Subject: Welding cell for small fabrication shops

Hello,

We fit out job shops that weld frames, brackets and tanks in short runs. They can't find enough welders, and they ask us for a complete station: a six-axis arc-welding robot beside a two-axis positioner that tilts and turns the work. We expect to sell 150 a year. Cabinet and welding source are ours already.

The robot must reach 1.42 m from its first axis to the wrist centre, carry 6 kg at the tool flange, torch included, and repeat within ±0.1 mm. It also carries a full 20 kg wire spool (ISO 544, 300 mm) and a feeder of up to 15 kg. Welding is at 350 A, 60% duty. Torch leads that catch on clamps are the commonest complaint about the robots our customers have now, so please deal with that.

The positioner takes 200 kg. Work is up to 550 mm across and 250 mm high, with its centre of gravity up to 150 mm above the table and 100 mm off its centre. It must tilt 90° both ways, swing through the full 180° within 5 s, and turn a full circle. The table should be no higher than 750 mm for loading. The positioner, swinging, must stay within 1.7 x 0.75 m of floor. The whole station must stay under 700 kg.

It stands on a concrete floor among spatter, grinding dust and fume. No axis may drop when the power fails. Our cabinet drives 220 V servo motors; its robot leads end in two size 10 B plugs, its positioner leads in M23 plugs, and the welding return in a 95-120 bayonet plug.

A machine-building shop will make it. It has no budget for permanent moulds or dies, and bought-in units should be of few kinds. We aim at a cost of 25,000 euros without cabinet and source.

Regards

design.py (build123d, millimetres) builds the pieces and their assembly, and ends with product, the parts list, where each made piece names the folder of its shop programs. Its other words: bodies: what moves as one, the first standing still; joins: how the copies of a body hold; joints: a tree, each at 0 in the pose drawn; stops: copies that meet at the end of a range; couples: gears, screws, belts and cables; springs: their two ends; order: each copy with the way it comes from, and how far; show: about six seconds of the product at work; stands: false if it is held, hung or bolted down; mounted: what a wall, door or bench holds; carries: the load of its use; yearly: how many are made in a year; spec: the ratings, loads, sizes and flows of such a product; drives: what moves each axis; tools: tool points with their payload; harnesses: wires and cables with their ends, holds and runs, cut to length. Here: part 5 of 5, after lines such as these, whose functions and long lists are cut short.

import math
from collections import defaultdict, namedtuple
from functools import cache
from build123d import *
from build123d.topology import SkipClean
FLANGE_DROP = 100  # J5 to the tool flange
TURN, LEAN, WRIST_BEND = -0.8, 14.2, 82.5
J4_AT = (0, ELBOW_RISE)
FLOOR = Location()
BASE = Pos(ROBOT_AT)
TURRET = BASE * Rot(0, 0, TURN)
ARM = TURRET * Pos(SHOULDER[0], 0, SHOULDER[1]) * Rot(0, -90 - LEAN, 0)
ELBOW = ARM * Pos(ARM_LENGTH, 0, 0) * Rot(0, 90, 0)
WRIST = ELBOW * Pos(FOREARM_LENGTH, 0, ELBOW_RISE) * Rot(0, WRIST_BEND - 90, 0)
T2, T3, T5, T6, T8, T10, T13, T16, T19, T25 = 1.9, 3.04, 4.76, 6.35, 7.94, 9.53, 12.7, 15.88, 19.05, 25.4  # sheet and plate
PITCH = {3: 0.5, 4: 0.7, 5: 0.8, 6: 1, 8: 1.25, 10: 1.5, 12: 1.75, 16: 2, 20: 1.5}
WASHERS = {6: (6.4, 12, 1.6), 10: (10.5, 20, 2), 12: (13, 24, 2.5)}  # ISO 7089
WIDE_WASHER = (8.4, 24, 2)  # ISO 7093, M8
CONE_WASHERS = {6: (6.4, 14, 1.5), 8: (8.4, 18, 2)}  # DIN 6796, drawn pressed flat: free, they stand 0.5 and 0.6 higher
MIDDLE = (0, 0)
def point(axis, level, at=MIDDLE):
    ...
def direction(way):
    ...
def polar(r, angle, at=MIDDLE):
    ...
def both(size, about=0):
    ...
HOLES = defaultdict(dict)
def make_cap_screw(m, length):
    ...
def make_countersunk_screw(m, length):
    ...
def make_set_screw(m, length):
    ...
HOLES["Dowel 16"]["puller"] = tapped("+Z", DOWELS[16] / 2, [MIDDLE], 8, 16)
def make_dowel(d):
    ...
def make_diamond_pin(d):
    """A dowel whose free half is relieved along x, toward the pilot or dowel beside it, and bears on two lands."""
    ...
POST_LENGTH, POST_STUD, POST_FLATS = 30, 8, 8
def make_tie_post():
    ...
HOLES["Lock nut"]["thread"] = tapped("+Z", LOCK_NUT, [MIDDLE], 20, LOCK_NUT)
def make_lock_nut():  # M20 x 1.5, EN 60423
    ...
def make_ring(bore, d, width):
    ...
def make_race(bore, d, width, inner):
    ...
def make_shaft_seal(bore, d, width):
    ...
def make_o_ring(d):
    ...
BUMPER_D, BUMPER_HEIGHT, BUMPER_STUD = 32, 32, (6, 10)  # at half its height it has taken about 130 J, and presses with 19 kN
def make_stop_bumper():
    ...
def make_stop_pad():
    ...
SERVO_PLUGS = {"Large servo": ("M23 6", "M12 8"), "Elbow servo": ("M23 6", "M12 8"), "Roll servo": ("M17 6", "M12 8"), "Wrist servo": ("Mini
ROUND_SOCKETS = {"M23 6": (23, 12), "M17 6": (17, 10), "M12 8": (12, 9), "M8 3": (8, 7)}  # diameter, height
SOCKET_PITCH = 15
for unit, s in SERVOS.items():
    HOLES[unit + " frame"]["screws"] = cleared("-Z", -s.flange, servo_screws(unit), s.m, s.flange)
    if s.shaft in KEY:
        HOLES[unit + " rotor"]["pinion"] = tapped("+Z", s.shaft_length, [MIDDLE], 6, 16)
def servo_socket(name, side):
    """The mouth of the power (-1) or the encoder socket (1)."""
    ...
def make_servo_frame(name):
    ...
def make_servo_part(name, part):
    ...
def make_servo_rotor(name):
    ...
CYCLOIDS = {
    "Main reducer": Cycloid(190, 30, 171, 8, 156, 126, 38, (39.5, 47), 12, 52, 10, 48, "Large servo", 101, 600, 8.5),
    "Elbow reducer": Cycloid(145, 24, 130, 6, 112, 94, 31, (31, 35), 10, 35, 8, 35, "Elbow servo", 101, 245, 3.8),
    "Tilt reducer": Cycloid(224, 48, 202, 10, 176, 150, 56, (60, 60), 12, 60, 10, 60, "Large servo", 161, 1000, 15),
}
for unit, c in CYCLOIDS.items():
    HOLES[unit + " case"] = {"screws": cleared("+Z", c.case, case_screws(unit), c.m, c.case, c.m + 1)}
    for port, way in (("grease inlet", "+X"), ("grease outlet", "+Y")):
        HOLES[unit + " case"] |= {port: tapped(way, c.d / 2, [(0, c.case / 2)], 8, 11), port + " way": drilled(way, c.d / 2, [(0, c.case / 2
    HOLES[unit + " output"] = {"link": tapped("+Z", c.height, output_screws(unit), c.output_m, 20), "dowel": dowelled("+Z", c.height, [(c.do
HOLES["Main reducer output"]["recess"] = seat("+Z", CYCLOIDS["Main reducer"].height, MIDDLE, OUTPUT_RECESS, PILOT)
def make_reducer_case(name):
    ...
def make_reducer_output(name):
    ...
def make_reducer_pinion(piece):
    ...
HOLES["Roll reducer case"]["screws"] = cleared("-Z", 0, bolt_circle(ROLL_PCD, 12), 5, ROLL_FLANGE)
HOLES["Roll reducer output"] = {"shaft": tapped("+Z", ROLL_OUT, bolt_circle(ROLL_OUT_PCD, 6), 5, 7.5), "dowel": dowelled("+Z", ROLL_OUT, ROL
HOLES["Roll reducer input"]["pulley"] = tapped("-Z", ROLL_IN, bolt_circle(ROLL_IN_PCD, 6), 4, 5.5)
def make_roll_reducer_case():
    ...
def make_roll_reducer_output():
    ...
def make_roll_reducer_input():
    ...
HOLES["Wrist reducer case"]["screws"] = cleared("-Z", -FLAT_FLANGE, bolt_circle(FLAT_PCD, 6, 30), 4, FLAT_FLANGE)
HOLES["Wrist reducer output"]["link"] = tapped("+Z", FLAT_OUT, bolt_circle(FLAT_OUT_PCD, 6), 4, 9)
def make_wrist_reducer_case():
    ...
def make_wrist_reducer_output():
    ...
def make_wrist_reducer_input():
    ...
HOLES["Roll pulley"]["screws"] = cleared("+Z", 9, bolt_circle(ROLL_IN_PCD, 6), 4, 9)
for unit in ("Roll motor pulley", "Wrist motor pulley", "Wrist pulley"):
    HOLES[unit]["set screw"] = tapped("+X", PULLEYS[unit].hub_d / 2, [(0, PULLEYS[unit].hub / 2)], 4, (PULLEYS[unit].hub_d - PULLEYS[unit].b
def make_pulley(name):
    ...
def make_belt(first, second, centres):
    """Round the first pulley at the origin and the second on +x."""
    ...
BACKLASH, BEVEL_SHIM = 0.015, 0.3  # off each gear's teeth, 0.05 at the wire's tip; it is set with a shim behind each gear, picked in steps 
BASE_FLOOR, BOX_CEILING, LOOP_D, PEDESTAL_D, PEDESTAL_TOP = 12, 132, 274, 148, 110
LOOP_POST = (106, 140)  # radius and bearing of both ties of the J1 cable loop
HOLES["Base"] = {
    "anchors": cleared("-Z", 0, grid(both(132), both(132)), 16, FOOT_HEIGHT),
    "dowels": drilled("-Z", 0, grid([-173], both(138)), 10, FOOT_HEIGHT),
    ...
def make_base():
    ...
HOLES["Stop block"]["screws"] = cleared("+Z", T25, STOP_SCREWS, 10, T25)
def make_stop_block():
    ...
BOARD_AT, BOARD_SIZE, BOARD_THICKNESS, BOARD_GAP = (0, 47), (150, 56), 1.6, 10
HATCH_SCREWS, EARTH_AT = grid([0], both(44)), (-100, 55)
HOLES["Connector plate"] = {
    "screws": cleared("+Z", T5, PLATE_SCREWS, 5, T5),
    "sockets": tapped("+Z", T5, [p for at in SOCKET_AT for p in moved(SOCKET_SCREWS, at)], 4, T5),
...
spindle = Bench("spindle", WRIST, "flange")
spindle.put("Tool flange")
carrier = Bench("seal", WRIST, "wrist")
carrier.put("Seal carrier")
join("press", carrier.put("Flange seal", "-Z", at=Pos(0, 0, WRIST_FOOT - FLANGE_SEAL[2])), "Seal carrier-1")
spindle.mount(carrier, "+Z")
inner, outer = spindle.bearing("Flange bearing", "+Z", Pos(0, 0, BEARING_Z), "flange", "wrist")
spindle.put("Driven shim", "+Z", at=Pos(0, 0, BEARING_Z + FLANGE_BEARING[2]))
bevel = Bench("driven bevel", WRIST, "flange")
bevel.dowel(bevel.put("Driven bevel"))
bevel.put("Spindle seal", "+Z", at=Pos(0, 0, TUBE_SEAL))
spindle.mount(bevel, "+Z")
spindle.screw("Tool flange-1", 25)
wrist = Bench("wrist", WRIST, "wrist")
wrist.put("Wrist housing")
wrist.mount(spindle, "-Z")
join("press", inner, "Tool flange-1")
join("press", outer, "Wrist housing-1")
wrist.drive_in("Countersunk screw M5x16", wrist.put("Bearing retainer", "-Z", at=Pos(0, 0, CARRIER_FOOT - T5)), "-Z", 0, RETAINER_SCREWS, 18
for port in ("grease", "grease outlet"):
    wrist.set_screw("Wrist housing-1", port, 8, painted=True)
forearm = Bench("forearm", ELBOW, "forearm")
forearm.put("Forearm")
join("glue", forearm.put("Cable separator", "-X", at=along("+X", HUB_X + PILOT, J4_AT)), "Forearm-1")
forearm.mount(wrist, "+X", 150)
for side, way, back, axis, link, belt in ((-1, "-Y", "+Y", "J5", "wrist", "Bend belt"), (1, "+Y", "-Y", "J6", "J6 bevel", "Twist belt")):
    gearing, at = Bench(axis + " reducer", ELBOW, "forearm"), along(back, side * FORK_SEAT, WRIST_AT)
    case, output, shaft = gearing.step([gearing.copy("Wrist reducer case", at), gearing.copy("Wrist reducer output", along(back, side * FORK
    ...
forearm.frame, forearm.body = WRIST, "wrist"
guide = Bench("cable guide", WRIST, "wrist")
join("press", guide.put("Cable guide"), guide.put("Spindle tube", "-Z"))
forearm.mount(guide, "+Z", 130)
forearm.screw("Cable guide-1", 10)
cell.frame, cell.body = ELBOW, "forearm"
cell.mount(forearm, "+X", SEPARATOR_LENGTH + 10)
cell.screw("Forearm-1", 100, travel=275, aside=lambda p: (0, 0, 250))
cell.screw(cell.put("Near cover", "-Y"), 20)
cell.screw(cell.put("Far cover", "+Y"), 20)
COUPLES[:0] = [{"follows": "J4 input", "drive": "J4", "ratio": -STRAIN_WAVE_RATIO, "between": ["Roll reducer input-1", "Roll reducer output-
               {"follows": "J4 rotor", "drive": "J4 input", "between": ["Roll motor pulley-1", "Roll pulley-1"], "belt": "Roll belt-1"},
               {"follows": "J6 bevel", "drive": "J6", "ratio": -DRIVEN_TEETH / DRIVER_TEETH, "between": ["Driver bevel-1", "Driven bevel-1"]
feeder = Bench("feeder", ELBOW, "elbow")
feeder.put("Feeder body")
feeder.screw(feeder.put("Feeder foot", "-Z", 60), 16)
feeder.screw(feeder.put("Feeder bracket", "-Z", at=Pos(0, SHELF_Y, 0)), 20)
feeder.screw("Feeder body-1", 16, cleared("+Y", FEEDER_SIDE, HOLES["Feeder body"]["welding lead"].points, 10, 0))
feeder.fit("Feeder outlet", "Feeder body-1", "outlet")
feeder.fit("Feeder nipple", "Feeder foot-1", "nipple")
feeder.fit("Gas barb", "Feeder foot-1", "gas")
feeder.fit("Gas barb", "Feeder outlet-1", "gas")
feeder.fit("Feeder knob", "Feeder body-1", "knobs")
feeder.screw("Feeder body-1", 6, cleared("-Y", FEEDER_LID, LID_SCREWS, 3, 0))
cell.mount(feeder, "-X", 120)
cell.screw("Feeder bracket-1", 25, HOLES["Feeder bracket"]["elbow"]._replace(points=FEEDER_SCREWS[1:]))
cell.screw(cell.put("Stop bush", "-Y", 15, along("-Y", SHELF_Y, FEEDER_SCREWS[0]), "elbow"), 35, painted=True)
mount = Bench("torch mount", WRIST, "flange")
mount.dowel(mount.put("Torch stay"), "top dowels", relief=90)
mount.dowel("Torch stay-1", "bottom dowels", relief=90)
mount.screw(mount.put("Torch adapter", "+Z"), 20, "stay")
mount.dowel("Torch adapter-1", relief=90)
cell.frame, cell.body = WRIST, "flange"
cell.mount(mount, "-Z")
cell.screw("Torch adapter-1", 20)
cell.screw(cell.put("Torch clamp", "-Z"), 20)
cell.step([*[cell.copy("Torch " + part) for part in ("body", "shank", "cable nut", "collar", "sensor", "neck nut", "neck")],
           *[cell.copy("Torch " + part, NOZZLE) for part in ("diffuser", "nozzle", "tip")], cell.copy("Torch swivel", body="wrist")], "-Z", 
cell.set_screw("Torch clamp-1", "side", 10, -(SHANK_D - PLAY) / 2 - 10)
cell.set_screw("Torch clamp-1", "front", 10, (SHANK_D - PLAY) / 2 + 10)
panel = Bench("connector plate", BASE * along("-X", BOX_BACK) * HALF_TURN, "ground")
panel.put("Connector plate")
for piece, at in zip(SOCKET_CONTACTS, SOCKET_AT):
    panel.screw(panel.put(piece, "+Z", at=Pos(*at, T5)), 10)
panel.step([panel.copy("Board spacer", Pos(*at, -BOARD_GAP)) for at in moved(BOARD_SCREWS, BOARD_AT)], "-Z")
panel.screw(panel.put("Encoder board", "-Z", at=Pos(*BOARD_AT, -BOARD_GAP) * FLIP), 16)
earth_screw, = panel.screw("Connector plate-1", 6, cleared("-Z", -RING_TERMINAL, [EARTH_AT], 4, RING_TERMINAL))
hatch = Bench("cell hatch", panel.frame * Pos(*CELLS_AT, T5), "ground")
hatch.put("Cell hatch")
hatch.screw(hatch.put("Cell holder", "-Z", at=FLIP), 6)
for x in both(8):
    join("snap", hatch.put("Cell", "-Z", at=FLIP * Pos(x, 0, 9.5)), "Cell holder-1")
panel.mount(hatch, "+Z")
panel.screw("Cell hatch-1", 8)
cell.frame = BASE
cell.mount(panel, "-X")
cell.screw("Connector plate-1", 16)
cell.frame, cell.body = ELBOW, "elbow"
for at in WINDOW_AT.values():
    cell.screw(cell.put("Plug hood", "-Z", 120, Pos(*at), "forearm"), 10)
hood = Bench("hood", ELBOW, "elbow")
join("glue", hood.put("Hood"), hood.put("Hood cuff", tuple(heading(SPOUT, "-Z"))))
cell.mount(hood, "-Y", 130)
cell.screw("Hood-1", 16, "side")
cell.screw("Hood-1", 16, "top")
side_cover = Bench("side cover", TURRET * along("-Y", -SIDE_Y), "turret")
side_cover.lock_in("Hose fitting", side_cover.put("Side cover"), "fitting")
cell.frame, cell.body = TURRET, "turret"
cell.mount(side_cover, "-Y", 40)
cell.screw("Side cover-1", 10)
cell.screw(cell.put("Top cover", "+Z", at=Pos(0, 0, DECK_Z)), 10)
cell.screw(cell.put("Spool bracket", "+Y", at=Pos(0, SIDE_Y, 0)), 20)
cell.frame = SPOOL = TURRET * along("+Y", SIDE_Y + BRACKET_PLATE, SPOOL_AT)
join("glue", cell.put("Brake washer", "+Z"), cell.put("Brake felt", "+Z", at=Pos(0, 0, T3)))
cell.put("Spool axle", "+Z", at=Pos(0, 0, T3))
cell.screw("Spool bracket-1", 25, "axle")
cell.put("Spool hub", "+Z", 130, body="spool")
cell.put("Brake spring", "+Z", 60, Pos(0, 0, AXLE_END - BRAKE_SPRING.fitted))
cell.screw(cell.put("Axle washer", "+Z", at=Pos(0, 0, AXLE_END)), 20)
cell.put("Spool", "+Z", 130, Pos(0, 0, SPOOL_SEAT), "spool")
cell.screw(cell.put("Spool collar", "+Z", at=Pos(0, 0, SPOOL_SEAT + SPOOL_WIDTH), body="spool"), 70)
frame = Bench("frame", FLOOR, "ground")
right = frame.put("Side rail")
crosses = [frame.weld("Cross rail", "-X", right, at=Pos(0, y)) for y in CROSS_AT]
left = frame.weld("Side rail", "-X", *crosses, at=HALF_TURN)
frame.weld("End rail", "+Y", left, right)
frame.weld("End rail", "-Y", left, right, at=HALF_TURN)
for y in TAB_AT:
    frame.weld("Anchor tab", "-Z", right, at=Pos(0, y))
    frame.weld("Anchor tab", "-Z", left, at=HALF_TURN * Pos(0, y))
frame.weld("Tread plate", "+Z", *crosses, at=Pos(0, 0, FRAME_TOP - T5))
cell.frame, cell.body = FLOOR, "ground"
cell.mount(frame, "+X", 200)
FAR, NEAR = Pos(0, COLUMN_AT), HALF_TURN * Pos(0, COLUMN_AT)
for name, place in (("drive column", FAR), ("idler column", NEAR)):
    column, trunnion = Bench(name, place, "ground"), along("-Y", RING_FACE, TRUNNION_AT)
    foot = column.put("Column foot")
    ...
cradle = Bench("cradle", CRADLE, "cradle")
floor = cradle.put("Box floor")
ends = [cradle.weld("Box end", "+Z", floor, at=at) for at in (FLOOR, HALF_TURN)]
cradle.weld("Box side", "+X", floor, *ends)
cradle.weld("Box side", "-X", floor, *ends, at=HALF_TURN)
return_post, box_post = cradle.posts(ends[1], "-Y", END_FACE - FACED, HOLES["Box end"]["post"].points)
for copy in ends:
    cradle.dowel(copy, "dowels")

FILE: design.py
for name, way, at in (("far arm", "+Y", FLOOR), ("near arm", "-Y", HALF_TURN)):
    crank = Bench(name, CRADLE * at, "cradle")
    first = crank.put("Arm side")
    walls = [crank.weld(piece, "-X", first) for piece in ("Arm inner wall", "Arm outer wall", "Arm back plate")]
    second = crank.weld("Arm side", "-X", *walls, at=Pos(T6 - 2 * ARM_X, 0))
    crank.weld("Arm cap", "+Z", first, second, walls[0], walls[2])
    plate = crank.weld("Arm end plate", "-Y", first, second, *walls[:2])
    for x in both(50):
        crank.weld("Arm gusset", "+Z", plate, walls[0], at=Pos(x, 0))
    cradle.mount(crank, way)
    cradle.screw(plate, 30, aside=lambda p: (3 * p[0], 0, 4 * (p[1] - BEAM_AT[1])))
table_drive = Bench("table drive", CRADLE, "cradle")
table_drive.put("Drive plate")
table_drive.gear_up("table", "Main reducer short pinion", Pos(0, 0, DRIVE_SEAT), "table", 0, 180, 90)
join("press", table_drive.put("Contact holder", "+Z", at=Pos(*CONTACT_AT)), "Drive plate-1")
table_drive.put("Contact spring", "+Z", at=Pos(*CONTACT_AT, HOLDER_TOP))
table_drive.put("Contact post", "+Z", 120, Pos(*CONTACT_AT), "contact")
table_drive.lug("-Z", Pos(*CONTACT_AT, CONTACT_END) * FLIP, "contact")
contact_post, = table_drive.posts("Drive plate-1", "-Z", BOX_TOP, [CONTACT_TIE])
cradle.mount(table_drive, "+Z", 170)
cradle.screw("Drive plate-1", 30)
cell.frame, cell.body = CRADLE, "cradle"
cell.mount(cradle, "+X", 300)
for copy, flange in zip(COPIES["Arm back plate"], COPIES["Trunnion flange"]):
    sleeve, = cell.drive_in("Trunnion sleeve", copy, "-Y", ARM_FACE - FACED, [MIDDLE], 120)
    cell.dowel(flange, "cradle dowel", 110)
    cell.screw(sleeve, 45, travel=200, aside=lambda p: (0, 250, 0))
join("glue", *cell.drive_in("Sleeve bush", sleeve, "+Z", 0, [MIDDLE], 120), sleeve)

# The positioner's leads go in here, then its covers and the table
for place in (CRADLE, CRADLE * HALF_TURN):
    cell.frame = place
    cell.screw(cell.put("Hand hole lid", "-Y", at=along("-Y", ARM_IN)), 8, painted=True)
    cell.screw(cell.put("Box cover", "+Z", 300), 8, painted=True)
for place in (FAR, NEAR):
    cell.frame = place
    cell.screw(cell.put("Access cover", "+Y", body="ground"), 8)
cell.frame, cell.body = CRADLE, "table"
hub = Bench("table hub", CRADLE, "table")
hub.put("Table hub")
join("glue", hub.put("Ring insulator", "-Z"), "Table hub-1", hub.put("Clamp ring", "-Z"))
join("glue", "Table hub-1", *hub.drive_in("Drive pin", "Table hub-1", "+Z", HUB_TOP, DRIVE_PINS, 20))
hub.drive_in("Bolt sleeve", "Table hub-1", "+Z", 0, TABLE_SCREWS, 25)
cell.mount(hub, "+Z")
cell.screw("Table hub-1", 30)
cell.put("Table insulator", "+Z")
cell.sprung_screw(cell.put("Table", "+Z"), 6, 50, TABLE_TOP - TABLE_SUNK[1], TABLE_SCREWS)

for name, piece in PIECES.items():
    threads = [{"male": False, "d": h.d, "pitch": PITCH[h.d], "from": point(h.way, h.level, p), "to": point(h.way, h.level, p) - direction(h.way) * h.depth}
               for h in HOLES[name].values() if h.kind == "tap" for p in h.points]
    if threads:
        piece["threads"] = threads
for name, m, length in (("Tie post", 5, POST_STUD), ("Feeder knob", 6, 10), ("Feeder outlet", 12, 10), ("Feeder nipple", 10, 8), ("Hose fitting", 20, 8),
                        ("Stop bumper", *BUMPER_STUD), ("Gas barb", 5, 5), ("Power socket", 20, SOCKET_STUD), ("Signal socket", 20, SOCKET_STUD), ("Return socket", 20, -RETURN_END)):
    PIECES[name].setdefault("threads", []).append({"male": True, "d": m, "pitch": PITCH[m], "from": [0, 0, 0], "to": [0, 0, -length]})

# ---------------------------------------------------------------- wiring
# The controller's cabinet and the welding source are left out; their leads end at the base's and the columns' sockets.
#   3 x 220 V from one servo amplifier for each motor: J1, J2, tilt and table 7 A, J3 5.4 A, J4 1.6 A, J5 and J6 0.9 A; three times that for seconds.
#   24 V from each amplifier's brake output, 0.3 to 0.8 A. The brakes shut without power; the cabinet's stop button cuts amplifiers and brake supply.
#   5 V, 0.6 A from the controller to the encoder board, which fuses it and adds the cells' 3.6 V; each encoder answers its amplifier on an RS-485 pair.
#   The positioner's two encoders take their 5 V and their backup straight from the cabinet, whose breakers and amplifiers guard all power leads.
#   24 V from the welding source for the feeder's motor (3 A) and gas valve (0.3 A); the torch's shock sensor opens a 24 V loop of the stop circuit.
#   Each motor's frame has its own earth core, which ends on its socket's leading earth contact, as the connector plate's does; base and columns have a screw for the site's bonding lead.
#   The encoder cables' screens run on a pin of their own from each motor to the cabinet, and are earthed at the connector plate.
#   The welding lead, gas hose and wire conduit come with the source, and cross J1 in a free loop. The lead lies in the saddles with the others tied along it; they end at the feeder's
#   M10 screw, nipple and inlet. From the valve a hose takes the gas to the torch's power pin.
#   The welding current, 350 A at 60% duty, returns by the table's sliding contact, whose lead is sized for 500 A at 60%.
WELD_AMPS = round(350 * math.sqrt(0.6))  # the steady current that heats as much
MOTOR_LEADS = {"Large servo": ("AWG16", 7, 0.8), "Elbow servo": ("AWG18", 5.4, 0.8), "Roll servo": ("AWG24", 1.6, 0.3), "Wrist servo": ("AWG24", 0.9, 0.3)}  # size, phase and brake amps
ARM_AXES = [f"J{k}" for k in range(1, 7)]
LOOP_R, LOOP_LENGTH = LOOP_POST[0] + 15, 620
LOOP_LOW, LOOP_HIGH = BASE_FLOOR + 19, TURRET_UNDER - 17
SPATTER_SLEEVE = "grey sleeve"


def lead_end(copy, by, frame, at, out, row=None, **words):
    return {"on": copy, "by": by, "at": spot(frame, *at), "out": heading(frame, out), **({"row": heading(frame, row)} if row else {}), **words}


def tie(copy, frame, at, way, **words):
    return {"tie": copy, "at": spot(frame, *at), "along": heading(frame, way), **words}


def led(frame, *points):
    return [spot(frame, *p) for p in points]


def sleeved(*via, cover="grey braid"):
    return {"via": list(via), "cover": cover}


def branches(hold, axis, power, encoder, *points):
    """From a hold to both plugs of a motor, with their lengths."""
    return [sleeved(hold, power, *points, axis + " power", cover="sleeve"), [hold, encoder, *points, axis + " encoder"]]


# The way in which the cable leaves each angled plug: frame, power, encoder
PLUG_EXITS = {"J1": (TURRET, "-Z", "-X"), "J2": (TURRET, "-Z", "-Z"), "J3": (ELBOW, "+X", "+X"), "J4": (ELBOW, "-X", (-0.6, -0.8, 0)), "tilt": (FAR, "-Z", "-Z"), "table": (CRADLE, "-Y", "-Y")}
POWER_PINS = {"U": 1, "V": 2, "PE": 3, "BK+": 4, "BK-": 5, "W": 6}  # the third place of an M23 or M17 power insert is its leading earth contact


def motor_ends(*axes):
    ends = {}
    for axis in axes:
        motor = MOTORS[axis]
        name = motor.partition(" frame")[0]
        for k, (kind, by) in enumerate(zip(("power", "encoder"), SERVO_PLUGS[name])):
            lie = {"exit": heading(PLUG_EXITS[axis][0], PLUG_EXITS[axis][k + 1])} if axis in PLUG_EXITS else {"row": "+Z", "fitted_in_place": True}
            ends[f"{axis} {kind}"] = lead_end(motor, by, PLACE[motor], servo_socket(name, 2 * k - 1), "+X", keyed="by the length of its branch", **lie)
    return ends


def motor_wires(axis, sources):
    """sources: where each core comes from."""
    size, amps, brake = MOTOR_LEADS[MOTORS[axis].partition(" frame")[0]]
    cores = [("U", size, "red", amps), ("V", size, "white", amps), ("W", size, "black", amps), ("PE", size, "green-yellow", 0), ("BK+", "AWG24", "brown", brake), ("BK-", "AWG24", "blue", brake)]
    return [[net if net == "PE" else f"{axis}_{net}", sources[net], f"{axis} power.{POWER_PINS[net]}", f"{size} flex {colour}", amps] for net, size, colour, amps in cores]


def arm_sources(k):
    """J1 to J3 take the 40 A contacts of the power socket's three modules, and J4 to J6 the small ones."""
    first = 7 * (k % 3) + 3 * (k // 3) + 1
    return {**{net: f"power.{first + i}" for i, net in enumerate("UVW")}, "PE": "earths.1", "BK+": f"signals.{19 + 2 * k}", "BK-": f"signals.{20 + 2 * k}"}


PANEL_SOURCES = {net: f"power.{pin}" for net, pin in POWER_PINS.items()}


def encoder_cable(axis, source):
    cores = [("+5V", "red", 0.1), ("GND", "black", 0.1), ("VBAT", "orange", 0), ("GND", "grey", 0), (axis + "_SD+", "blue", 0), (axis + "_SD-", "violet", 0), ("SCREEN", "bare", 0)]
    return {"kind": "6x0.08 screened robot cable, twisted pairs, with drain wire", "d": 3.8, "from": source, "to": axis + " encoder",
            "cores": [[net, str(k), str(k), colour, amps] for k, (net, colour, amps) in enumerate(cores, 1)]}


def panel_end(socket, plate, by):
    return lead_end(plate, by, PLACE[socket], (0, 0, -SOCKET_STUD), "-Z", drawn=socket, fitted_in_place=True)  # the crimped contacts go into the mounted shell


def through_j4(lead, length, loop, *ahead):
    """One lead of a wrist motor: in a loop from the rear tie, along J4, and up through its hood."""
    ring = [(x, *polar(r, LEAD_BEARINGS[lead], J4_AT)) for x, r in ((100, LEAD_R), (190, LEAD_R), (280, LEAD_R + 3))]
    return sleeved("rear", length, *led(ELBOW, *loop, *ring, *ahead), lead + " hood", 12 if lead.endswith("power") else 15, lead, cover=SPATTER_SLEEVE)


def round_j1(r, bearing, z):
    return *polar(r, bearing), z


ARM_HARNESS = {
    "name": "Arm", "after": "@connector plate",  # its J1 loop is tied in before the turret goes on, and the rest as the arm grows
    "ends": {
        "signals": lead_end("Connector plate-1", "heavy-duty 42", PLACE["Base signal socket-1"], (0, 0, -12), "-Z", "+X", drawn="Base signal socket-1", amps=10, keyed="coding pins"),
        "power": lead_end("Connector plate-1", "heavy-duty 22", PLACE["Base power socket-1"], (0, 0, -12), "-Z", "+X", drawn="Base power socket-1", amps=10, keyed="coding pins"),
        "earths": {"by": "splice", "at": spot(panel.frame, 5, 85, -62), "along": heading(panel.frame, "-X")},
        "earth": lead_end(earth_screw, "ring M4", panel.frame, (*EARTH_AT, 0), "+Y", "-Z", after=earth_screw),
        "board": {"board": "Encoder board-1", "ref": "J7", "after": "Encoder board-1"},
        **{axis + " board": {"board": "Encoder board-1", "ref": axis, "keyed": "numbered sleeves", "after": "Encoder board-1"} for axis in ARM_AXES},
        **motor_ends(*ARM_AXES),
        "feeder": lead_end("Feeder body-1", "M17 6", ELBOW, FEEDER_SOCKET, "+Y", exit=heading(ELBOW, "+X"), keyed="a signal insert, which no power plug enters"),
    },
    "holds": {
        "fan": {"at": spot(BASE, -165, 0, 45), "along": heading(BASE, (1, 0.4, -0.2))},
        "loop foot": tie(loop_foot, BASE, round_j1(LOOP_R, LOOP_POST[1], LOOP_LOW), round_j1(1, LOOP_POST[1] - 90, 0), after=loop_foot),
        "loop head": tie(loop_head, TURRET, round_j1(LOOP_R, LOOP_POST[1], LOOP_HIGH), round_j1(1, LOOP_POST[1] + 90, 0), after=loop_head),
        "near": tie(near_post, TURRET, (-100, -92, 217), (0.5, -0.85, 0.15)),
        "far": tie(far_post, TURRET, (-70, 127, 216), (0.9, 0.25, 0.25)),
        "grommet": {"by": "Harness grommet-1", "at": spot(PLACE["Harness grommet-1"], 0, 0, 6), "along": heading(TURRET, "+X")},
        "lower bridge": tie("Clamp bridge-1", PLACE["Clamp bridge-1"], (0, 0, T3 + 9), "+X"),
        "upper bridge": tie("Clamp bridge-2", PLACE["Clamp bridge-2"], (0, 0, T3 + 9), "+X"),
        "hood": tie(hood_post, ELBOW, (141, -112, 171.5), (0.45, 0, 0.9)),
        "rear": tie(upper_post, ELBOW, (84, 20, 230), "+Y"),
        "low": tie(lower_post, ELBOW, (86, 71.5, 150), "-Z"),
        **{f"{axis} {kind} hood": {"by": copy, "at": spot(PLACE[copy], x, 0, PLUG_HOOD_FLOOR + 2), "along": heading(ELBOW, "+Z"), "after": copy}
           for axis, copy, side in zip(("J5", "J6"), COPIES["Plug hood"], both(1)) for kind, x in zip(("power", "encoder"), both(-side * SOCKET_PITCH / 2))},
    },
    "runs": [
        ["signals", 150, "fan"], ["power", 140, "fan"], ["earth", 200, *led(panel.frame, (-85, 78, -30), (-30, 60, -65)), "fan"], ["earths", 80, "fan"],
        ["board", 115, "fan"], *[[axis + " board", 118, "fan"] for axis in ARM_AXES],
        sleeved("fan", 115, "loop foot"),
        sleeved("loop foot", LOOP_LENGTH, *led(BASE, *[round_j1(LOOP_R + 3, *place) for place in ((80, LOOP_LOW), (20, 100), (80, LOOP_HIGH))]), "loop head"),
        sleeved("loop head", 186, *led(TURRET, (-118, 5, 184), (-116, -50, 205)), "near"),
        sleeved("near", 370, *led(TURRET, (-78, -122, 245), (-88, -98, 274), (-110, -40, 272), (-125, 50, 250), (-112, 103, 224)), "far"),
        *branches("far", "J1", 108, 160),
        *branches("far", "J2", 295, 310, *led(TURRET, (10, 122, 245), (42, 112, 320))),
        sleeved("near", 168, "grommet"),
        sleeved("grommet", 410, *led(TURRET, (120, -172, 310), (150, -160, 430)), "lower bridge", cover=SPATTER_SLEEVE),
        sleeved("lower bridge", 350, *led(ARM, (300, -134, 38)), "upper bridge", cover=SPATTER_SLEEVE),
        sleeved("upper bridge", 370, *led(ELBOW, (0, -152, 0), (82, -124, 103)), "hood", cover=SPATTER_SLEEVE),
        sleeved("hood", 215, *led(ELBOW, (135, -108, 205), (100, -98, 215), (72, -50, 226)), "rear", cover=SPATTER_SLEEVE),
        sleeved("rear", 195, *led(ELBOW, (55, 80, 210)), "feeder", cover="sleeve"),
        sleeved("rear", 115, *led(ELBOW, (85, 62, 205)), "low", cover=SPATTER_SLEEVE),
        *branches("low", "J3", 100, 140),
        *branches("rear", "J4", 190, 220, *led(ELBOW, (95, 75, 248))),
        through_j4("J5 encoder", 510, [(62, 58, 218), (12, 56, 194), (20, 22, 178)], (320, 22, 178)),
        through_j4("J5 power", 470, [(62, 52, 222), (20, 52, 200), (25, 22, 187)], (308, 21, 185)),
        through_j4("J6 encoder", 565, [(62, 58, 228), (12, 56, 218), (18, 20, 198)], (320, -12, 202), (368, -25, 184)),
        through_j4("J6 power", 575, [(62, 54, 236), (18, 48, 232), (22, 10, 206)], (320, -20, 202), (385, -30, 180)),
    ],
    "wires": [
        *[wire for k, axis in enumerate(ARM_AXES) for wire in motor_wires(axis, arm_sources(k))],
        ["FEED+", "signals.31", "feeder.1", "AWG20 flex red", 3], ["FEED-", "signals.32", "feeder.2", "AWG20 flex black", 3],
        ["GAS+", "signals.33", "feeder.3", "AWG24 flex brown", 0.3], ["GAS-", "signals.34", "feeder.4", "AWG24 flex blue", 0.3],
        ["SHOCK_A", "signals.35", "feeder.5", "AWG26 flex white"], ["SHOCK_B", "signals.36", "feeder.6", "AWG26 flex grey"],
        ["PE", "power.22", "earths.1", "AWG14 green-yellow"], ["PE", "earths.1", "earth.1", "AWG16 green-yellow"], ["SCREEN>PE", "board.16", "earths.1", "AWG24 green-yellow"],
    ],
    "cables": [*[encoder_cable(axis, axis + " board") for axis in ARM_AXES],
               {"kind": "14x0.14 screened cable, twisted pairs, with drain wire", "d": 6, "from": "signals", "to": "board",
                "cores": [[net, str(k), str(k), "numbered white", 0.6 * (k < 3)] for k, net in enumerate(["+5V_IN", "GND", *[f"{axis}_SD{pole}" for axis in ARM_AXES for pole in "+-"], "SCREEN"], 1)]}],
}
CELL_LEADS = {
    "name": "Cells", "after": "@cell hatch",
    "ends": {"cells": lead_end("Cell holder-1", "lead", PLACE["Cell holder-1"], (-17, -19, 12), "-X", "+Y", pitch=2), "board": {"board": "Encoder board-1", "ref": "J8"}},
    "runs": [["cells", 120, *led(panel.frame, (80, 90, -40), (68, 72, -48)), "board"]],
    "wires": [[net, f"cells.{k}", f"board.{k}", "AWG26 " + ("black" if net == "GND" else "red")] for k, net in enumerate(("CELL_A", "GND", "CELL_B", "GND"), 1)],
}
TORCH_CABLE = {
    "name": "Torch", "after": "Torch body-1",
    "ends": {"feeder": lead_end("Feeder outlet-1", "fitting", ELBOW, (FEEDER_NOSE, *J4_AT), "+X", mm2=50, amps=350), "torch": lead_end("Torch swivel-1", "lead", WRIST, (0, 0, TORCH_TOP), "+Z"),
             "sensor": lead_end("Feeder body-1", "M8 3", ELBOW, (FEEDER_FRONT + ROUND_SOCKETS["M8 3"][1], *SHOCK_SOCKET), "+X")},
    "holds": {"pigtail": {"at": spot(ELBOW, 58, *J4_AT), "along": heading(ELBOW, "+X")}},
    "runs": [sleeved("pigtail", 760, *led(ELBOW, *[(x, *J4_AT) for x in (100, 190, 260, 300)], (400, 0, 190), (480, 0, 208), (560, 0, 228)), *led(WRIST, (-10, 0, 24), (2, 0, -20), (0, 0, -90)),
                     "torch", cover="sleeve"),
             sleeved("feeder", 40, "pigtail", cover="sleeve"), sleeved("sensor", 58, "pigtail", cover="sleeve")],
    "wires": [*[["WELD", "feeder.1", "torch.1", "6 mm2 PTFE flex black", WELD_AMPS / 10] for _ in range(10)],  # one coaxial lead of 60 mm2 with its copper round the hose
              ["SHOCK_A", "sensor.1", "torch.2", "AWG26 flex white"], ["SHOCK_B", "sensor.3", "torch.3", "AWG26 flex grey"]],
    "cables": [{"kind": "black PTFE hose 6x4 for wire and gas", "d": 6, "from": "feeder", "to": "torch"}],
}
GAS_HOSE = {
    "name": "Gas", "after": "@feeder",
    "ends": {end: lead_end(barb, "fitting", PLACE[barb], (0, 0, BARB), "+Z") for end, barb in zip(("valve", "pin"), COPIES["Gas barb"])},
    "runs": [["valve", 44, "pin"]],
    "cables": [{"kind": "black PU hose 6x4", "d": 6, "from": "valve", "to": "pin"}],
}
TILT_HARNESS = {
    "name": "Tilt", "after": "@cradle",
    "ends": {"power": panel_end("Power socket-1", "Socket plate-1", "M23 6"), "signals": panel_end("Signal socket-1", "Socket plate-1", "M23 12"), **motor_ends("tilt")},
    "holds": {"fan": {"at": spot(FAR, -150, 25, 545), "along": heading(FAR, "-Z")}},
    "runs": [*branches("fan", "tilt", 115, 120), ["fan", 90, "power"], ["fan", 80, "signals"]],
    "wires": motor_wires("tilt", PANEL_SOURCES),
    "cables": [encoder_cable("tilt", "signals")],
}
THROUGH_THE_ARM, THROUGH_THE_TRUNNION = [(-200, -202), (-290, -188), (-352, -115)], (-378, -470, -540)  # y and z, and y, on the cradle; the return takes the inside of the bend
TABLE_HARNESS = {
    "name": "Table", "after": "Sleeve bush-1",
    "ends": {"power": panel_end("Power socket-2", "Socket plate-2", "M23 6"), "signals": panel_end("Signal socket-2", "Socket plate-2", "M23 12"), **motor_ends("table")},
    "holds": {"box": tie(box_post, CRADLE, (-24.5, -122, BEAM_AT[1]), (0.25, -1, 0)), "plate": tie(column_post, NEAR, (PANEL_X + 12, PANEL_POST[0], PANEL_Z[1] + 5), "-X")},
    "runs": [
        *branches("box", "table", 150, 135),
        sleeved("box", 705, *led(CRADLE, *[(-14, *p) for p in THROUGH_THE_ARM], (-20, -338, -30), *[(-8, y, 7) for y in THROUGH_THE_TRUNNION]), *led(NEAR, (-25, -50, 612)), "plate", cover="sleeve"),
        sleeved("plate", 232, *led(NEAR, (-120, 25, 575)), "power", cover="sleeve"), ["plate", 200, *led(NEAR, (-120, -5, 570)), "signals"],
    ],
    "wires": motor_wires("table", PANEL_SOURCES),
    "cables": [encoder_cable("table", "signals")],
}
# The return is tied ahead of each lug, so that it can't turn them, and where it leaves the box. It lies loose in the trunnion and hangs in a bight in the column, which takes the tilt's twist.
WELDING_RETURN = {
    "name": "Return", "after": "Sleeve bush-1",
    "ends": {end: lead_end(lug, "weld", PLACE[lug], (0, LUG_LENGTH, LUG_BARREL / 2 - 1), "+Y", mm2=120, amps=500) for end, lug in zip(("socket", "contact"), COPIES["Cable lug"])},  # crimped
    "holds": {"box": tie(return_post, CRADLE, (20, -122, BEAM_AT[1]), (-0.25, -1, 0)), "under": tie(contact_post, CRADLE, (CONTACT_AT[0], CONTACT_TIE[1], CONTACT_END - LUG_BARREL / 2 + 1), "-Y"),
              "plate": tie(socket_post, NEAR, (PANEL_X + RETURN_END - LUG_BARREL / 2 + 1, RETURN_AT[0], RETURN_POST[1]), "+Z")},
    "runs": [["contact", 54, "under", 179, *led(CRADLE, (70, -65, -165)), "box"],
             ["box", 1290, *led(CRADLE, *[(8, *p) for p in THROUGH_THE_ARM], (10, -346, -40), *[(5, y, -3) for y in THROUGH_THE_TRUNNION]),
              *led(NEAR, (-15, -10, 640), (-85, 50, 635), (-160, 65, 560), (-155, 60, 340), (-135, 5, 275), (-115, -50, 340)), "plate", 39, "socket"]],
    "wires": [["WELD_RETURN", "contact.1", "socket.1", "120 mm2 silicone flex black", WELD_AMPS]],
}
HARNESSES = [ARM_HARNESS, CELL_LEADS, TORCH_CABLE, GAS_HOSE, TILT_HARNESS, TABLE_HARNESS, WELDING_RETURN]

# ---------------------------------------------------------------- axes
# The ranges are the arm's own; the controller keeps it clear of the positioner and the floor, and the cell's fence keeps people out of both.
# name: carrier, link, frame, direction, range from the pose as drawn, rated and peak N m, degrees a second
AXES = {
    "J1": ("ground", "turret", TURRET, "+Z", both(170, -TURN), 570, 1500, 259),
    "J2": ("turret", "lower arm", ARM, "+Y", [LEAN + limit for limit in J2_RANGE], 570, 1500, 160),
    "J3": ("lower arm", "elbow", ELBOW, "+Y", both(80), 245, 610, 296),
    "J4": ("elbow", "forearm", ELBOW * Pos(ELBOW_FRONT, *J4_AT), "+X", both(150), 45, 130, 294),
    "J5": ("forearm", "wrist", WRIST, "+Y", (-105 - WRIST_BEND, 130 - WRIST_BEND), 13, 34, 294),
    "J6": ("wrist", "flange", WRIST, "-Z", both(220), 10, 28, 427),
    "tilt": ("ground", "cradle", CRADLE, "+Y", both(TILT_RANGE), 920, 2500, 50),
    "table": ("cradle", "table", CRADLE, "+Z", both(360), 570, 1500, 70),
}


def joint(name, carrier, frame, way, link=None, kind="hinge", **words):
    return {"name": name, "type": kind, "on": carrier, "moves": link or name, "at": spot(frame, 0, 0, 0), "axis": heading(frame, way), **words}


JOINTS = [
    *[joint(name, carrier, frame, way, link, range=travel) for name, (carrier, link, frame, way, travel, *_) in AXES.items()],
    *[joint(name + " rotor", BODY[motor], PLACE[motor], "+Z") for name, motor in MOTORS.items()],
    joint("J4 input", "elbow", PLACE["Roll reducer input-1"], "+Z"),
    joint("J5 input", "forearm", WRIST, "+Y"),
    joint("J6 input", "forearm", WRIST, "+Y"),  # it also turns with J5, which the controller makes up for
    joint("J6 bevel", "wrist", WRIST, "+Y"),
    joint("spool", "turret", SPOOL, "+Z", holds_by=["Brake felt-1", "Spool hub-1"]),
    joint("contact", "cradle", CRADLE * Pos(*CONTACT_AT, DRIVE_SEAT), "+Z", kind="slide", range=(-CONTACT_TRAVEL, 0)),  # round, and kept from turning by its lead
]
DRIVES = [{"joint": name, "by": [MOTORS[name], MOTORS[name].replace("frame", "rotor")], "rated": rated, "peak": peak, "speed": speed, "brake": True, **({"with": "J5"} if name == "J6" else {})}
          for name, (*_, rated, peak, speed) in AXES.items()]


def arm_to(*angles, **others):
    return dict(zip(ARM_AXES, angles), **others)


SHOW = [
    {"move": arm_to(-32.5, -5.8, 25.3, 38.2, -19.2, -50, tilt=-20), "seconds": 1.1},
    {"move": arm_to(-28.6, -4, 30, 39.1, -26.9, -50), "seconds": 0.4},
    {"move": arm_to(-11.3, -11.2, 33.5, 16.1, -37.8, -17), "seconds": 0.5, "steady": True},
    {"move": arm_to(7.5, -12, 34.1, -13.7, -38.5, 17), "seconds": 0.5, "steady": True},
    {"move": arm_to(25.5, -6.4, 31.8, -38.2, -28.4, 50), "seconds": 0.5, "steady": True},
    {"move": {"table": 360}, "seconds": 2.5},
    {"move": arm_to(31.1, -10.3, 25.6, -37, -16.6, 50), "seconds": 0.4},
    {"move": arm_to(0, 0, 0, 0, 0, 0, tilt=0), "seconds": 1.1},
]


def placed(piece, shape):
    return [PLACE[copy] * shape for copy in COPIES[piece]]


if __name__ == "__main__":
    assembly = Compound(children=[
        *placed("Base", make_base()),  # Base
        *placed("Washer", make_ring(*WASHERS[6])),  # Washer
        *placed("Tie post", make_tie_post()),  # Tie post
        *placed("Stop block", make_stop_block()),  # Stop block
        *placed("Stop pad", make_stop_pad()),  # Stop pad
        *placed("Stop bumper", make_stop_bumper()),  # Stop bumper
        *placed("Motor base", make_motor_base()),  # Motor base
        *placed("Turret", make_turret()),  # Turret
        *placed("Main reducer case", make_reducer_case("Main reducer")),  # Main reducer case
        *placed("Main reducer output", make_reducer_output("Main reducer")),  # Main reducer output
        *placed("Main reducer O-ring", make_o_ring(CYCLOIDS["Main reducer"].spigot)),  # Main reducer O-ring
        *placed("Large servo frame", make_servo_frame("Large servo")),  # Large servo frame
        *placed("Large servo stator", make_servo_part("Large servo", "stator")),  # Large servo stator
        *placed("Large servo rotor", make_servo_rotor("Large servo")),  # Large servo rotor
        *placed("Large servo brake", make_servo_part("Large servo", "brake")),  # Large servo brake
        *placed("Large servo encoder", make_servo_part("Large servo", "encoder")),  # Large servo encoder
        *placed("Large servo bearing", make_servo_part("Large servo", "bearing")),  # Large servo bearing
        *placed("Main reducer long pinion", make_reducer_pinion("Main reducer long pinion")),  # Main reducer long pinion
        *placed("Main reducer short pinion", make_reducer_pinion("Main reducer short pinion")),  # Main reducer short pinion
        *placed("Harness grommet", make_harness_grommet()),  # Harness grommet
        *placed("Lower arm", make_lower_arm()),  # Lower arm
        *placed("Clamp bridge", make_clamp_bridge()),  # Clamp bridge
        *placed("Hose saddle", make_hose_saddle()),  # Hose saddle
        *placed("Elbow", make_elbow()),  # Elbow
        *placed("Elbow reducer case", make_reducer_case("Elbow reducer")),  # Elbow reducer case
        *placed("Elbow reducer output", make_reducer_output("Elbow reducer")),  # Elbow reducer output
        *placed("Elbow reducer O-ring", make_o_ring(CYCLOIDS["Elbow reducer"].spigot)),  # Elbow reducer O-ring
        *placed("Elbow servo frame", make_servo_frame("Elbow servo")),  # Elbow servo frame
        *placed("Elbow servo stator", make_servo_part("Elbow servo", "stator")),  # Elbow servo stator
        *placed("Elbow servo rotor", make_servo_rotor("Elbow servo")),  # Elbow servo rotor
        *placed("Elbow servo brake", make_servo_part("Elbow servo", "brake")),  # Elbow servo brake
        *placed("Elbow servo encoder", make_servo_part("Elbow servo", "encoder")),  # Elbow servo encoder
        *placed("Elbow servo bearing", make_servo_part("Elbow servo", "bearing")),  # Elbow servo bearing
        *placed("Elbow reducer pinion", make_reducer_pinion("Elbow reducer pinion")),  # Elbow reducer pinion
        *placed("Stop bush", make_stop_bush()),  # Stop bush
        *placed("Roll reducer case", make_roll_reducer_case()),  # Roll reducer case
        *placed("Roll reducer output", make_roll_reducer_output()),  # Roll reducer output
        *placed("Roll reducer input", make_roll_reducer_input()),  # Roll reducer input
        *placed("Roll pulley", make_pulley("Roll pulley")),  # Roll pulley
        *placed("Roll motor plate", make_roll_motor_plate()),  # Roll motor plate
        *placed("Roll servo frame", make_servo_frame("Roll servo")),  # Roll servo frame
        *placed("Roll servo stator", make_servo_part("Roll servo", "stator")),  # Roll servo stator
        *placed("Roll servo rotor", make_servo_rotor("Roll servo")),  # Roll servo rotor
        *placed("Roll servo brake", make_servo_part("Roll servo", "brake")),  # Roll servo brake
        *placed("Roll servo encoder", make_servo_part("Roll servo", "encoder")),  # Roll servo encoder
        *placed("Roll servo bearing", make_servo_part("Roll servo", "bearing")),  # Roll servo bearing
        *placed("Roll motor pulley", make_pulley("Roll motor pulley")),  # Roll motor pulley
        *placed("Roll belt", make_belt(*BELTS["Roll belt"])),  # Roll belt
        *placed("Roll shaft", make_roll_shaft()),  # Roll shaft
        *placed("Roll bearing inner", make_race(*ROLL_BEARING, inner=True)),  # Roll bearing inner
        *placed("Roll bearing outer", make_race(*ROLL_BEARING, inner=False)),  # Roll bearing outer
        *placed("Rear plate", make_rear_plate()),  # Rear plate
        *placed("Guard tube", make_guard_tube()),  # Guard tube
        *placed("Tool flange", make_tool_flange()),  # Tool flange
        *placed("Seal carrier", make_seal_carrier()),  # Seal carrier
        *placed("Flange seal", make_shaft_seal(*FLANGE_SEAL)),  # Flange seal
        *placed("Flange bearing inner", make_race(*FLANGE_BEARING, inner=True)),  # Flange bearing inner
        *placed("Flange bearing outer", make_race(*FLANGE_BEARING, inner=False)),  # Flange bearing outer
        *placed("Driven bevel", make_driven_bevel()),  # Driven bevel
        *placed("Driven shim", make_ring(FLANGE_BEARING[0], 50, BEVEL_SHIM)),  # Driven shim
        *placed("Spindle seal", make_ring(*SPINDLE_SEAL)),  # Spindle seal
        *placed("Wrist housing", make_wrist_housing()),  # Wrist housing
        *placed("Bearing retainer", make_bearing_retainer()),  # Bearing retainer
        *placed("Forearm", make_forearm()),  # Forearm
        *placed("Cable separator", make_cable_separator()),  # Cable separator
        *placed("Plug hood", make_plug_hood()),  # Plug hood
        *placed("Wrist reducer case", make_wrist_reducer_case()),  # Wrist reducer case
        *placed("Wrist reducer output", make_wrist_reducer_output()),  # Wrist reducer output
        *placed("Wrist reducer input", make_wrist_reducer_input()),  # Wrist reducer input
        *placed("Wrist motor plate", make_wrist_motor_plate()),  # Wrist motor plate
        *placed("Wrist servo frame", make_servo_frame("Wrist servo")),  # Wrist servo frame
        *placed("Wrist servo stator", make_servo_part("Wrist servo", "stator")),  # Wrist servo stator
        *placed("Wrist servo rotor", make_servo_rotor("Wrist servo")),  # Wrist servo rotor
        *placed("Wrist servo brake", make_servo_part("Wrist servo", "brake")),  # Wrist servo brake
        *placed("Wrist servo encoder", make_servo_part("Wrist servo", "encoder")),  # Wrist servo encoder
        *placed("Wrist servo bearing", make_servo_part("Wrist servo", "bearing")),  # Wrist servo bearing
        *placed("Wrist motor pulley", make_pulley("Wrist motor pulley")),  # Wrist motor pulley
        *placed("Wrist pulley", make_pulley("Wrist pulley")),  # Wrist pulley
        *placed("Bend belt", make_belt(*BELTS["Bend belt"])),  # Bend belt
        *placed("Support bearing inner", make_race(*SUPPORT_BEARING, inner=True)),  # Support bearing inner
        *placed("Support bearing outer", make_race(*SUPPORT_BEARING, inner=False)),  # Support bearing outer
        *placed("Driver bevel", make_driver_bevel()),  # Driver bevel
        *placed("Driver shim", make_driver_shim()),  # Driver shim
        *placed("Twist belt", make_belt(*BELTS["Twist belt"])),  # Twist belt
        *placed("Cable guide", make_cable_guide()),  # Cable guide
        *placed("Spindle tube", make_spindle_tube()),  # Spindle tube
        *placed("Near cover", make_near_cover()),  # Near cover
        *placed("Far cover", make_far_cover()),  # Far cover
        *placed("Feeder body", make_feeder_body()),  # Feeder body
        *placed("Feeder foot", make_feeder_foot()),  # Feeder foot
        *placed("Feeder bracket", make_feeder_bracket()),  # Feeder bracket
        *placed("Feeder outlet", make_feeder_outlet()),  # Feeder outlet
        *placed("Feeder nipple", make_feeder_nipple()),  # Feeder nipple
        *placed("Gas barb", make_gas_barb()),  # Gas barb

        *placed("Feeder knob", make_feeder_knob()),  # Feeder knob
        *placed("Torch stay", make_torch_stay()),  # Torch stay
        *placed("Torch adapter", make_torch_adapter()),  # Torch adapter
        *placed("Torch clamp", make_torch_clamp()),  # Torch clamp
        *placed("Torch body", make_torch_body()),  # Torch body
        *placed("Torch swivel", make_torch_swivel()),  # Torch swivel
        *placed("Torch shank", make_torch_shank()),  # Torch shank
        *placed("Torch cable nut", make_torch_cable_nut()),  # Torch cable nut
        *placed("Torch collar", make_torch_collar()),  # Torch collar
        *placed("Torch sensor", make_torch_sensor()),  # Torch sensor
        *placed("Torch neck nut", make_torch_neck_nut()),  # Torch neck nut
        *placed("Torch neck", make_torch_neck()),  # Torch neck
        *placed("Torch diffuser", make_torch_diffuser()),  # Torch diffuser
        *placed("Torch nozzle", make_torch_nozzle()),  # Torch nozzle
        *placed("Torch tip", make_torch_tip()),  # Torch tip
        *placed("Connector plate", make_connector_plate()),  # Connector plate
        *placed("Base signal socket", make_base_socket("Base signal socket")),  # Base signal socket
        *placed("Base power socket", make_base_socket("Base power socket")),  # Base power socket
        *placed("Board spacer", make_ring(3.2, 6, BOARD_GAP)),  # Board spacer
        *placed("Encoder board", make_encoder_board()),  # Encoder board
        *placed("Cell hatch", make_cell_hatch()),  # Cell hatch
        *placed("Cell holder", make_cell_holder()),  # Cell holder
        *placed("Cell", make_cell()),  # Cell
        *placed("Hood", make_hood()),  # Hood
        *placed("Hood cuff", make_hood_cuff()),  # Hood cuff
        *placed("Side cover", make_side_cover()),  # Side cover
        *placed("Hose fitting", make_hose_fitting()),  # Hose fitting
        *placed("Lock nut", make_lock_nut()),  # Lock nut
        *placed("Top cover", make_top_cover()),  # Top cover
        *placed("Spool bracket", make_spool_bracket()),  # Spool bracket
        *placed("Spool axle", make_spool_axle()),  # Spool axle
        *placed("Brake spring", make_spring(BRAKE_SPRING)),  # Brake spring
        *placed("Spool hub", make_spool_hub()),  # Spool hub
        *placed("Spool", make_spool()),  # Spool
        *placed("Brake felt", make_brake_felt()),  # Brake felt
        *placed("Brake washer", make_brake_washer()),  # Brake washer
        *placed("Axle washer", make_axle_washer()),  # Axle washer
        *placed("Spool collar", make_spool_collar()),  # Spool collar
        *placed("Side rail", make_side_rail()),  # Side rail
        *placed("Cross rail", make_cross_rail()),  # Cross rail
        *placed("End rail", make_end_rail()),  # End rail
        *placed("Anchor tab", make_anchor_tab()),  # Anchor tab
        *placed("Tread plate", make_tread_plate()),  # Tread plate
        *placed("Column foot", make_column_foot()),  # Column foot
        *placed("Column shim", make_column_shim()),  # Column shim
        *placed("Column front", make_column_front()),  # Column front
        *placed("Trunnion pad", make_trunnion_pad()),  # Trunnion pad
        *placed("Column side", make_column_side()),  # Column side
        *placed("Socket plate", make_socket_plate()),  # Socket plate
        *placed("Column back", make_column_back()),  # Column back
        *placed("Column top", make_column_top()),  # Column top
        *placed("Column gusset", make_column_gusset()),  # Column gusset
        *placed("Inlet grommet", make_inlet_grommet()),  # Inlet grommet
        *placed("Power socket", make_panel_socket()),  # Power socket
        *placed("Signal socket", make_panel_socket()),  # Signal socket
        *placed("Trunnion ring", make_trunnion_ring()),  # Trunnion ring
        *placed("Tilt reducer case", make_reducer_case("Tilt reducer")),  # Tilt reducer case
        *placed("Tilt reducer output", make_reducer_output("Tilt reducer")),  # Tilt reducer output
        *placed("Tilt reducer O-ring", make_o_ring(CYCLOIDS["Tilt reducer"].spigot)),  # Tilt reducer O-ring
        *placed("Tilt reducer pinion", make_reducer_pinion("Tilt reducer pinion")),  # Tilt reducer pinion
        *placed("Trunnion flange", make_trunnion_flange()),  # Trunnion flange
        *placed("Return socket", make_return_socket()),  # Return socket
        *placed("Return socket shell", make_return_socket_shell()),  # Return socket shell
        *placed("Return socket bush", make_ring(20.2, 44, RETURN_BUSH)),  # Return socket bush
        *placed("Idler housing", make_idler_housing()),  # Idler housing
        *placed("Idler bearing inner", make_race(*IDLER_BEARING, inner=True)),  # Idler bearing inner
        *placed("Idler bearing outer", make_race(*IDLER_BEARING, inner=False)),  # Idler bearing outer
        *placed("Idler shaft", make_idler_shaft()),  # Idler shaft
        *placed("Cable bush", make_cable_bush()),  # Cable bush
        *placed("Trunnion sleeve", make_trunnion_sleeve()),  # Trunnion sleeve
        *placed("Sleeve bush", make_sleeve_bush()),  # Sleeve bush
        *placed("Stop post", make_stop_post()),  # Stop post
        *placed("Stop buffer", make_ring(STOP_POST_D, BUFFER_D, STOP_POST_HEIGHT)),  # Stop buffer
        *placed("Box floor", make_box_floor()),  # Box floor
        *placed("Box end", make_box_end()),  # Box end
        *placed("Box side", make_box_side()),  # Box side
        *placed("Arm side", make_arm_side()),  # Arm side
        *placed("Arm inner wall", make_arm_inner_wall()),  # Arm inner wall
        *placed("Arm outer wall", make_arm_outer_wall()),  # Arm outer wall
        *placed("Arm back plate", make_arm_back_plate()),  # Arm back plate
        *placed("Arm cap", make_arm_cap()),  # Arm cap
        *placed("Arm end plate", make_arm_end_plate()),  # Arm end plate
        *placed("Arm gusset", make_arm_gusset()),  # Arm gusset
        *placed("Drive plate", make_drive_plate()),  # Drive plate
        *placed("Contact holder", make_contact_holder()),  # Contact holder
        *placed("Contact spring", make_spring(CONTACT_SPRING)),  # Contact spring
        *placed("Contact post", make_contact_post()),  # Contact post
        *placed("Cable lug", make_cable_lug()),  # Cable lug
        *placed("Hand hole lid", make_hand_hole_lid()),  # Hand hole lid
        *placed("Box cover", make_box_cover()),  # Box cover
        *placed("Access cover", make_access_cover()),  # Access cover
        *placed("Table hub", make_table_hub()),  # Table hub
        *placed("Table insulator", make_table_insulator()),  # Table insulator
        *placed("Table", make_table()),  # Table
        *placed("Bolt sleeve", make_bolt_sleeve()),  # Bolt sleeve
        *placed("Drive pin", make_drive_pin()),  # Drive pin
        *placed("Ring insulator", make_ring_insulator()),  # Ring insulator
        *placed("Clamp ring", make_clamp_ring()),  # Clamp ring
        *placed("Wide washer", make_ring(*WIDE_WASHER)),  # Wide washer
        *placed("Conical washer M6", make_ring(*CONE_WASHERS[6])),  # Conical washer M6
        *placed("Conical washer M8", make_ring(*CONE_WASHERS[8])),  # Conical washer M8
        *placed("Dowel 3", make_dowel(3)),  # Dowel 3
        *placed("Dowel 4", make_dowel(4)),  # Dowel 4
        *placed("Dowel 10", make_dowel(10)),  # Dowel 10
        *placed("Dowel 16", make_dowel(16)),  # Dowel 16
        *placed("Diamond pin 3", make_diamond_pin(3)),  # Diamond pin 3
        *placed("Diamond pin 4", make_diamond_pin(4)),  # Diamond pin 4
        *placed("Diamond pin 5", make_diamond_pin(5)),  # Diamond pin 5
        *placed("Diamond pin 8", make_diamond_pin(8)),  # Diamond pin 8
        *placed("Diamond pin 10", make_diamond_pin(10)),  # Diamond pin 10
        *placed("Hardened washer M10", make_ring(*WASHERS[10])),  # Hardened washer M10
        *placed("Hardened washer M12", make_ring(*WASHERS[12])),  # Hardened washer M12
        *placed("Painted screw M4x8", make_cap_screw(4, 8)),  # Painted screw M4x8
        *placed("Painted screw M5x20", make_cap_screw(5, 20)),  # Painted screw M5x20
        *placed("Painted screw M8x25", make_cap_screw(8, 25)),  # Painted screw M8x25
        *placed("Painted screw M8x30", make_cap_screw(8, 30)),  # Painted screw M8x30
        *placed("Painted screw M8x35", make_cap_screw(8, 35)),  # Painted screw M8x35
        *placed("Painted screw M10x50", make_cap_screw(10, 50)),  # Painted screw M10x50
        *placed("Painted screw M12x50", make_cap_screw(12, 50)),  # Painted screw M12x50
        *placed("Painted set screw M8x8", make_set_screw(8, 8)),  # Painted set screw M8x8
        *placed("Countersunk screw M5x16", make_countersunk_screw(5, 16)),  # Countersunk screw M5x16
        *placed("Screw M3x6", make_cap_screw(3, 6)),  # Screw M3x6
        *placed("Screw M3x10", make_cap_screw(3, 10)),  # Screw M3x10
        *placed("Screw M3x16", make_cap_screw(3, 16)),  # Screw M3x16
        *placed("Screw M3x25", make_cap_screw(3, 25)),  # Screw M3x25
        *placed("Screw M4x6", make_cap_screw(4, 6)),  # Screw M4x6
        *placed("Screw M4x8", make_cap_screw(4, 8)),  # Screw M4x8
        *placed("Screw M4x10", make_cap_screw(4, 10)),  # Screw M4x10
        *placed("Screw M4x12", make_cap_screw(4, 12)),  # Screw M4x12
        *placed("Screw M4x16", make_cap_screw(4, 16)),  # Screw M4x16
        *placed("Screw M4x20", make_cap_screw(4, 20)),  # Screw M4x20
        *placed("Screw M5x8", make_cap_screw(5, 8)),  # Screw M5x8
        *placed("Screw M5x10", make_cap_screw(5, 10)),  # Screw M5x10
        *placed("Screw M5x16", make_cap_screw(5, 16)),  # Screw M5x16
        *placed("Screw M5x20", make_cap_screw(5, 20)),  # Screw M5x20
        *placed("Screw M5x100", make_cap_screw(5, 100)),  # Screw M5x100
        *placed("Screw M6x8", make_cap_screw(6, 8)),  # Screw M6x8
        *placed("Screw M6x12", make_cap_screw(6, 12)),  # Screw M6x12
        *placed("Screw M6x16", make_cap_screw(6, 16)),  # Screw M6x16
        *placed("Screw M6x30", make_cap_screw(6, 30)),  # Screw M6x30
        *placed("Screw M6x50", make_cap_screw(6, 50)),  # Screw M6x50
        *placed("Screw M6x70", make_cap_screw(6, 70)),  # Screw M6x70
        *placed("Screw M8x20", make_cap_screw(8, 20)),  # Screw M8x20
        *placed("Screw M8x25", make_cap_screw(8, 25)),  # Screw M8x25
        *placed("Screw M8x30", make_cap_screw(8, 30)),  # Screw M8x30
        *placed("Screw M8x35", make_cap_screw(8, 35)),  # Screw M8x35
        *placed("Screw M8x90", make_cap_screw(8, 90)),  # Screw M8x90
        *placed("Screw M10x16", make_cap_screw(10, 16)),  # Screw M10x16
        *placed("Screw M10x20", make_cap_screw(10, 20)),  # Screw M10x20
        *placed("Screw M10x25", make_cap_screw(10, 25)),  # Screw M10x25
        *placed("Screw M10x30", make_cap_screw(10, 30)),  # Screw M10x30
        *placed("Screw M10x45", make_cap_screw(10, 45)),  # Screw M10x45
        *placed("Screw M10x50", make_cap_screw(10, 50)),  # Screw M10x50
        *placed("Screw M12x30", make_cap_screw(12, 30)),  # Screw M12x30
        *placed("Screw M12x45", make_cap_screw(12, 45)),  # Screw M12x45
        *placed("Screw M12x50", make_cap_screw(12, 50)),  # Screw M12x50
        *placed("Set screw M4x5", make_set_screw(4, 5)),  # Set screw M4x5
        *placed("Set screw M8x8", make_set_screw(8, 8)),  # Set screw M8x8
        *placed("Set screw M10x10", make_set_screw(10, 10)),  # Set screw M10x10
        *placed("Set screw M16x8", make_set_screw(16, 8)),  # Set screw M16x8
    ])

product = {
    "name": "Arc-welding robot with two-axis positioner",
    "yearly": 150,
    "pieces": PIECES,
    "bodies": {body: [copy for copy in BODY if BODY[copy] == body] for body in dict.fromkeys(BODY.values())},
    "joins": JOINS,
    "joints": JOINTS,
    "couples": COUPLES,
    "drives": DRIVES,
    "tools": [{"on": "Tool flange-1", "at": spot(WRIST, 0, 0, -FLANGE_DROP), "payload_kg": 6}, {"on": "Table-1", "at": spot(CRADLE, 0, 0, TABLE_TOP), "payload_kg": 200}],
    "carries": [{"on": ["Table-1"], "newtons": 2000}, {"on": ["Spool-1"], "newtons": 200}, {"on": ["Feeder body-1"], "newtons": 110}],
    "stops": [{"joint": "contact", "at": at, "between": ["Contact post-1", other]} for at, other in ((-CONTACT_TRAVEL, "Contact holder-1"), (0, "Table-1"))],
    "springs": [{"copy": "Contact spring-1", "from": ["cradle", spot(CRADLE, *CONTACT_AT, HOLDER_TOP)], "to": ["contact", spot(CRADLE, *CONTACT_AT, CONTACT_HEAD)]},
                {"copy": "Brake spring-1", "from": ["turret", spot(SPOOL, 0, 0, AXLE_END)], "to": ["spool", spot(SPOOL, 0, 0, AXLE_END - BRAKE_SPRING.fitted)]}],
    "harnesses": HARNESSES,
    "order": cell.steps,
    "show": SHOW,
    "stands": False,
    "mounted": ["Base-1", *COPIES["Anchor tab"]],
    "spec": {"grams": 580000,
             "flows": [{"of": "argon", "bar": 0.2, "in": spot(WRIST, 0, 0, TORCH_TOP - 2), "out": spot(WRIST * NOZZLE, 5.5, 0, NOZZLE_END + 2), "open": {}, "bore": 2},
                       {"of": "argon", "bar": 3, "in": spot(PLACE["Feeder nipple-1"], 0, 0, 24), "out": spot(PLACE["Gas barb-1"], 0, 0, BARB - 2), "open": {}, "bore": 2},
                       {"of": "argon", "bar": 0.2, "in": spot(PLACE["Gas barb-2"], 0, 0, BARB - 2), "out": spot(ELBOW, FEEDER_NOSE - 2, *J4_AT), "open": {}, "bore": 2}]},  # through the torch, the valve and the power pin
}
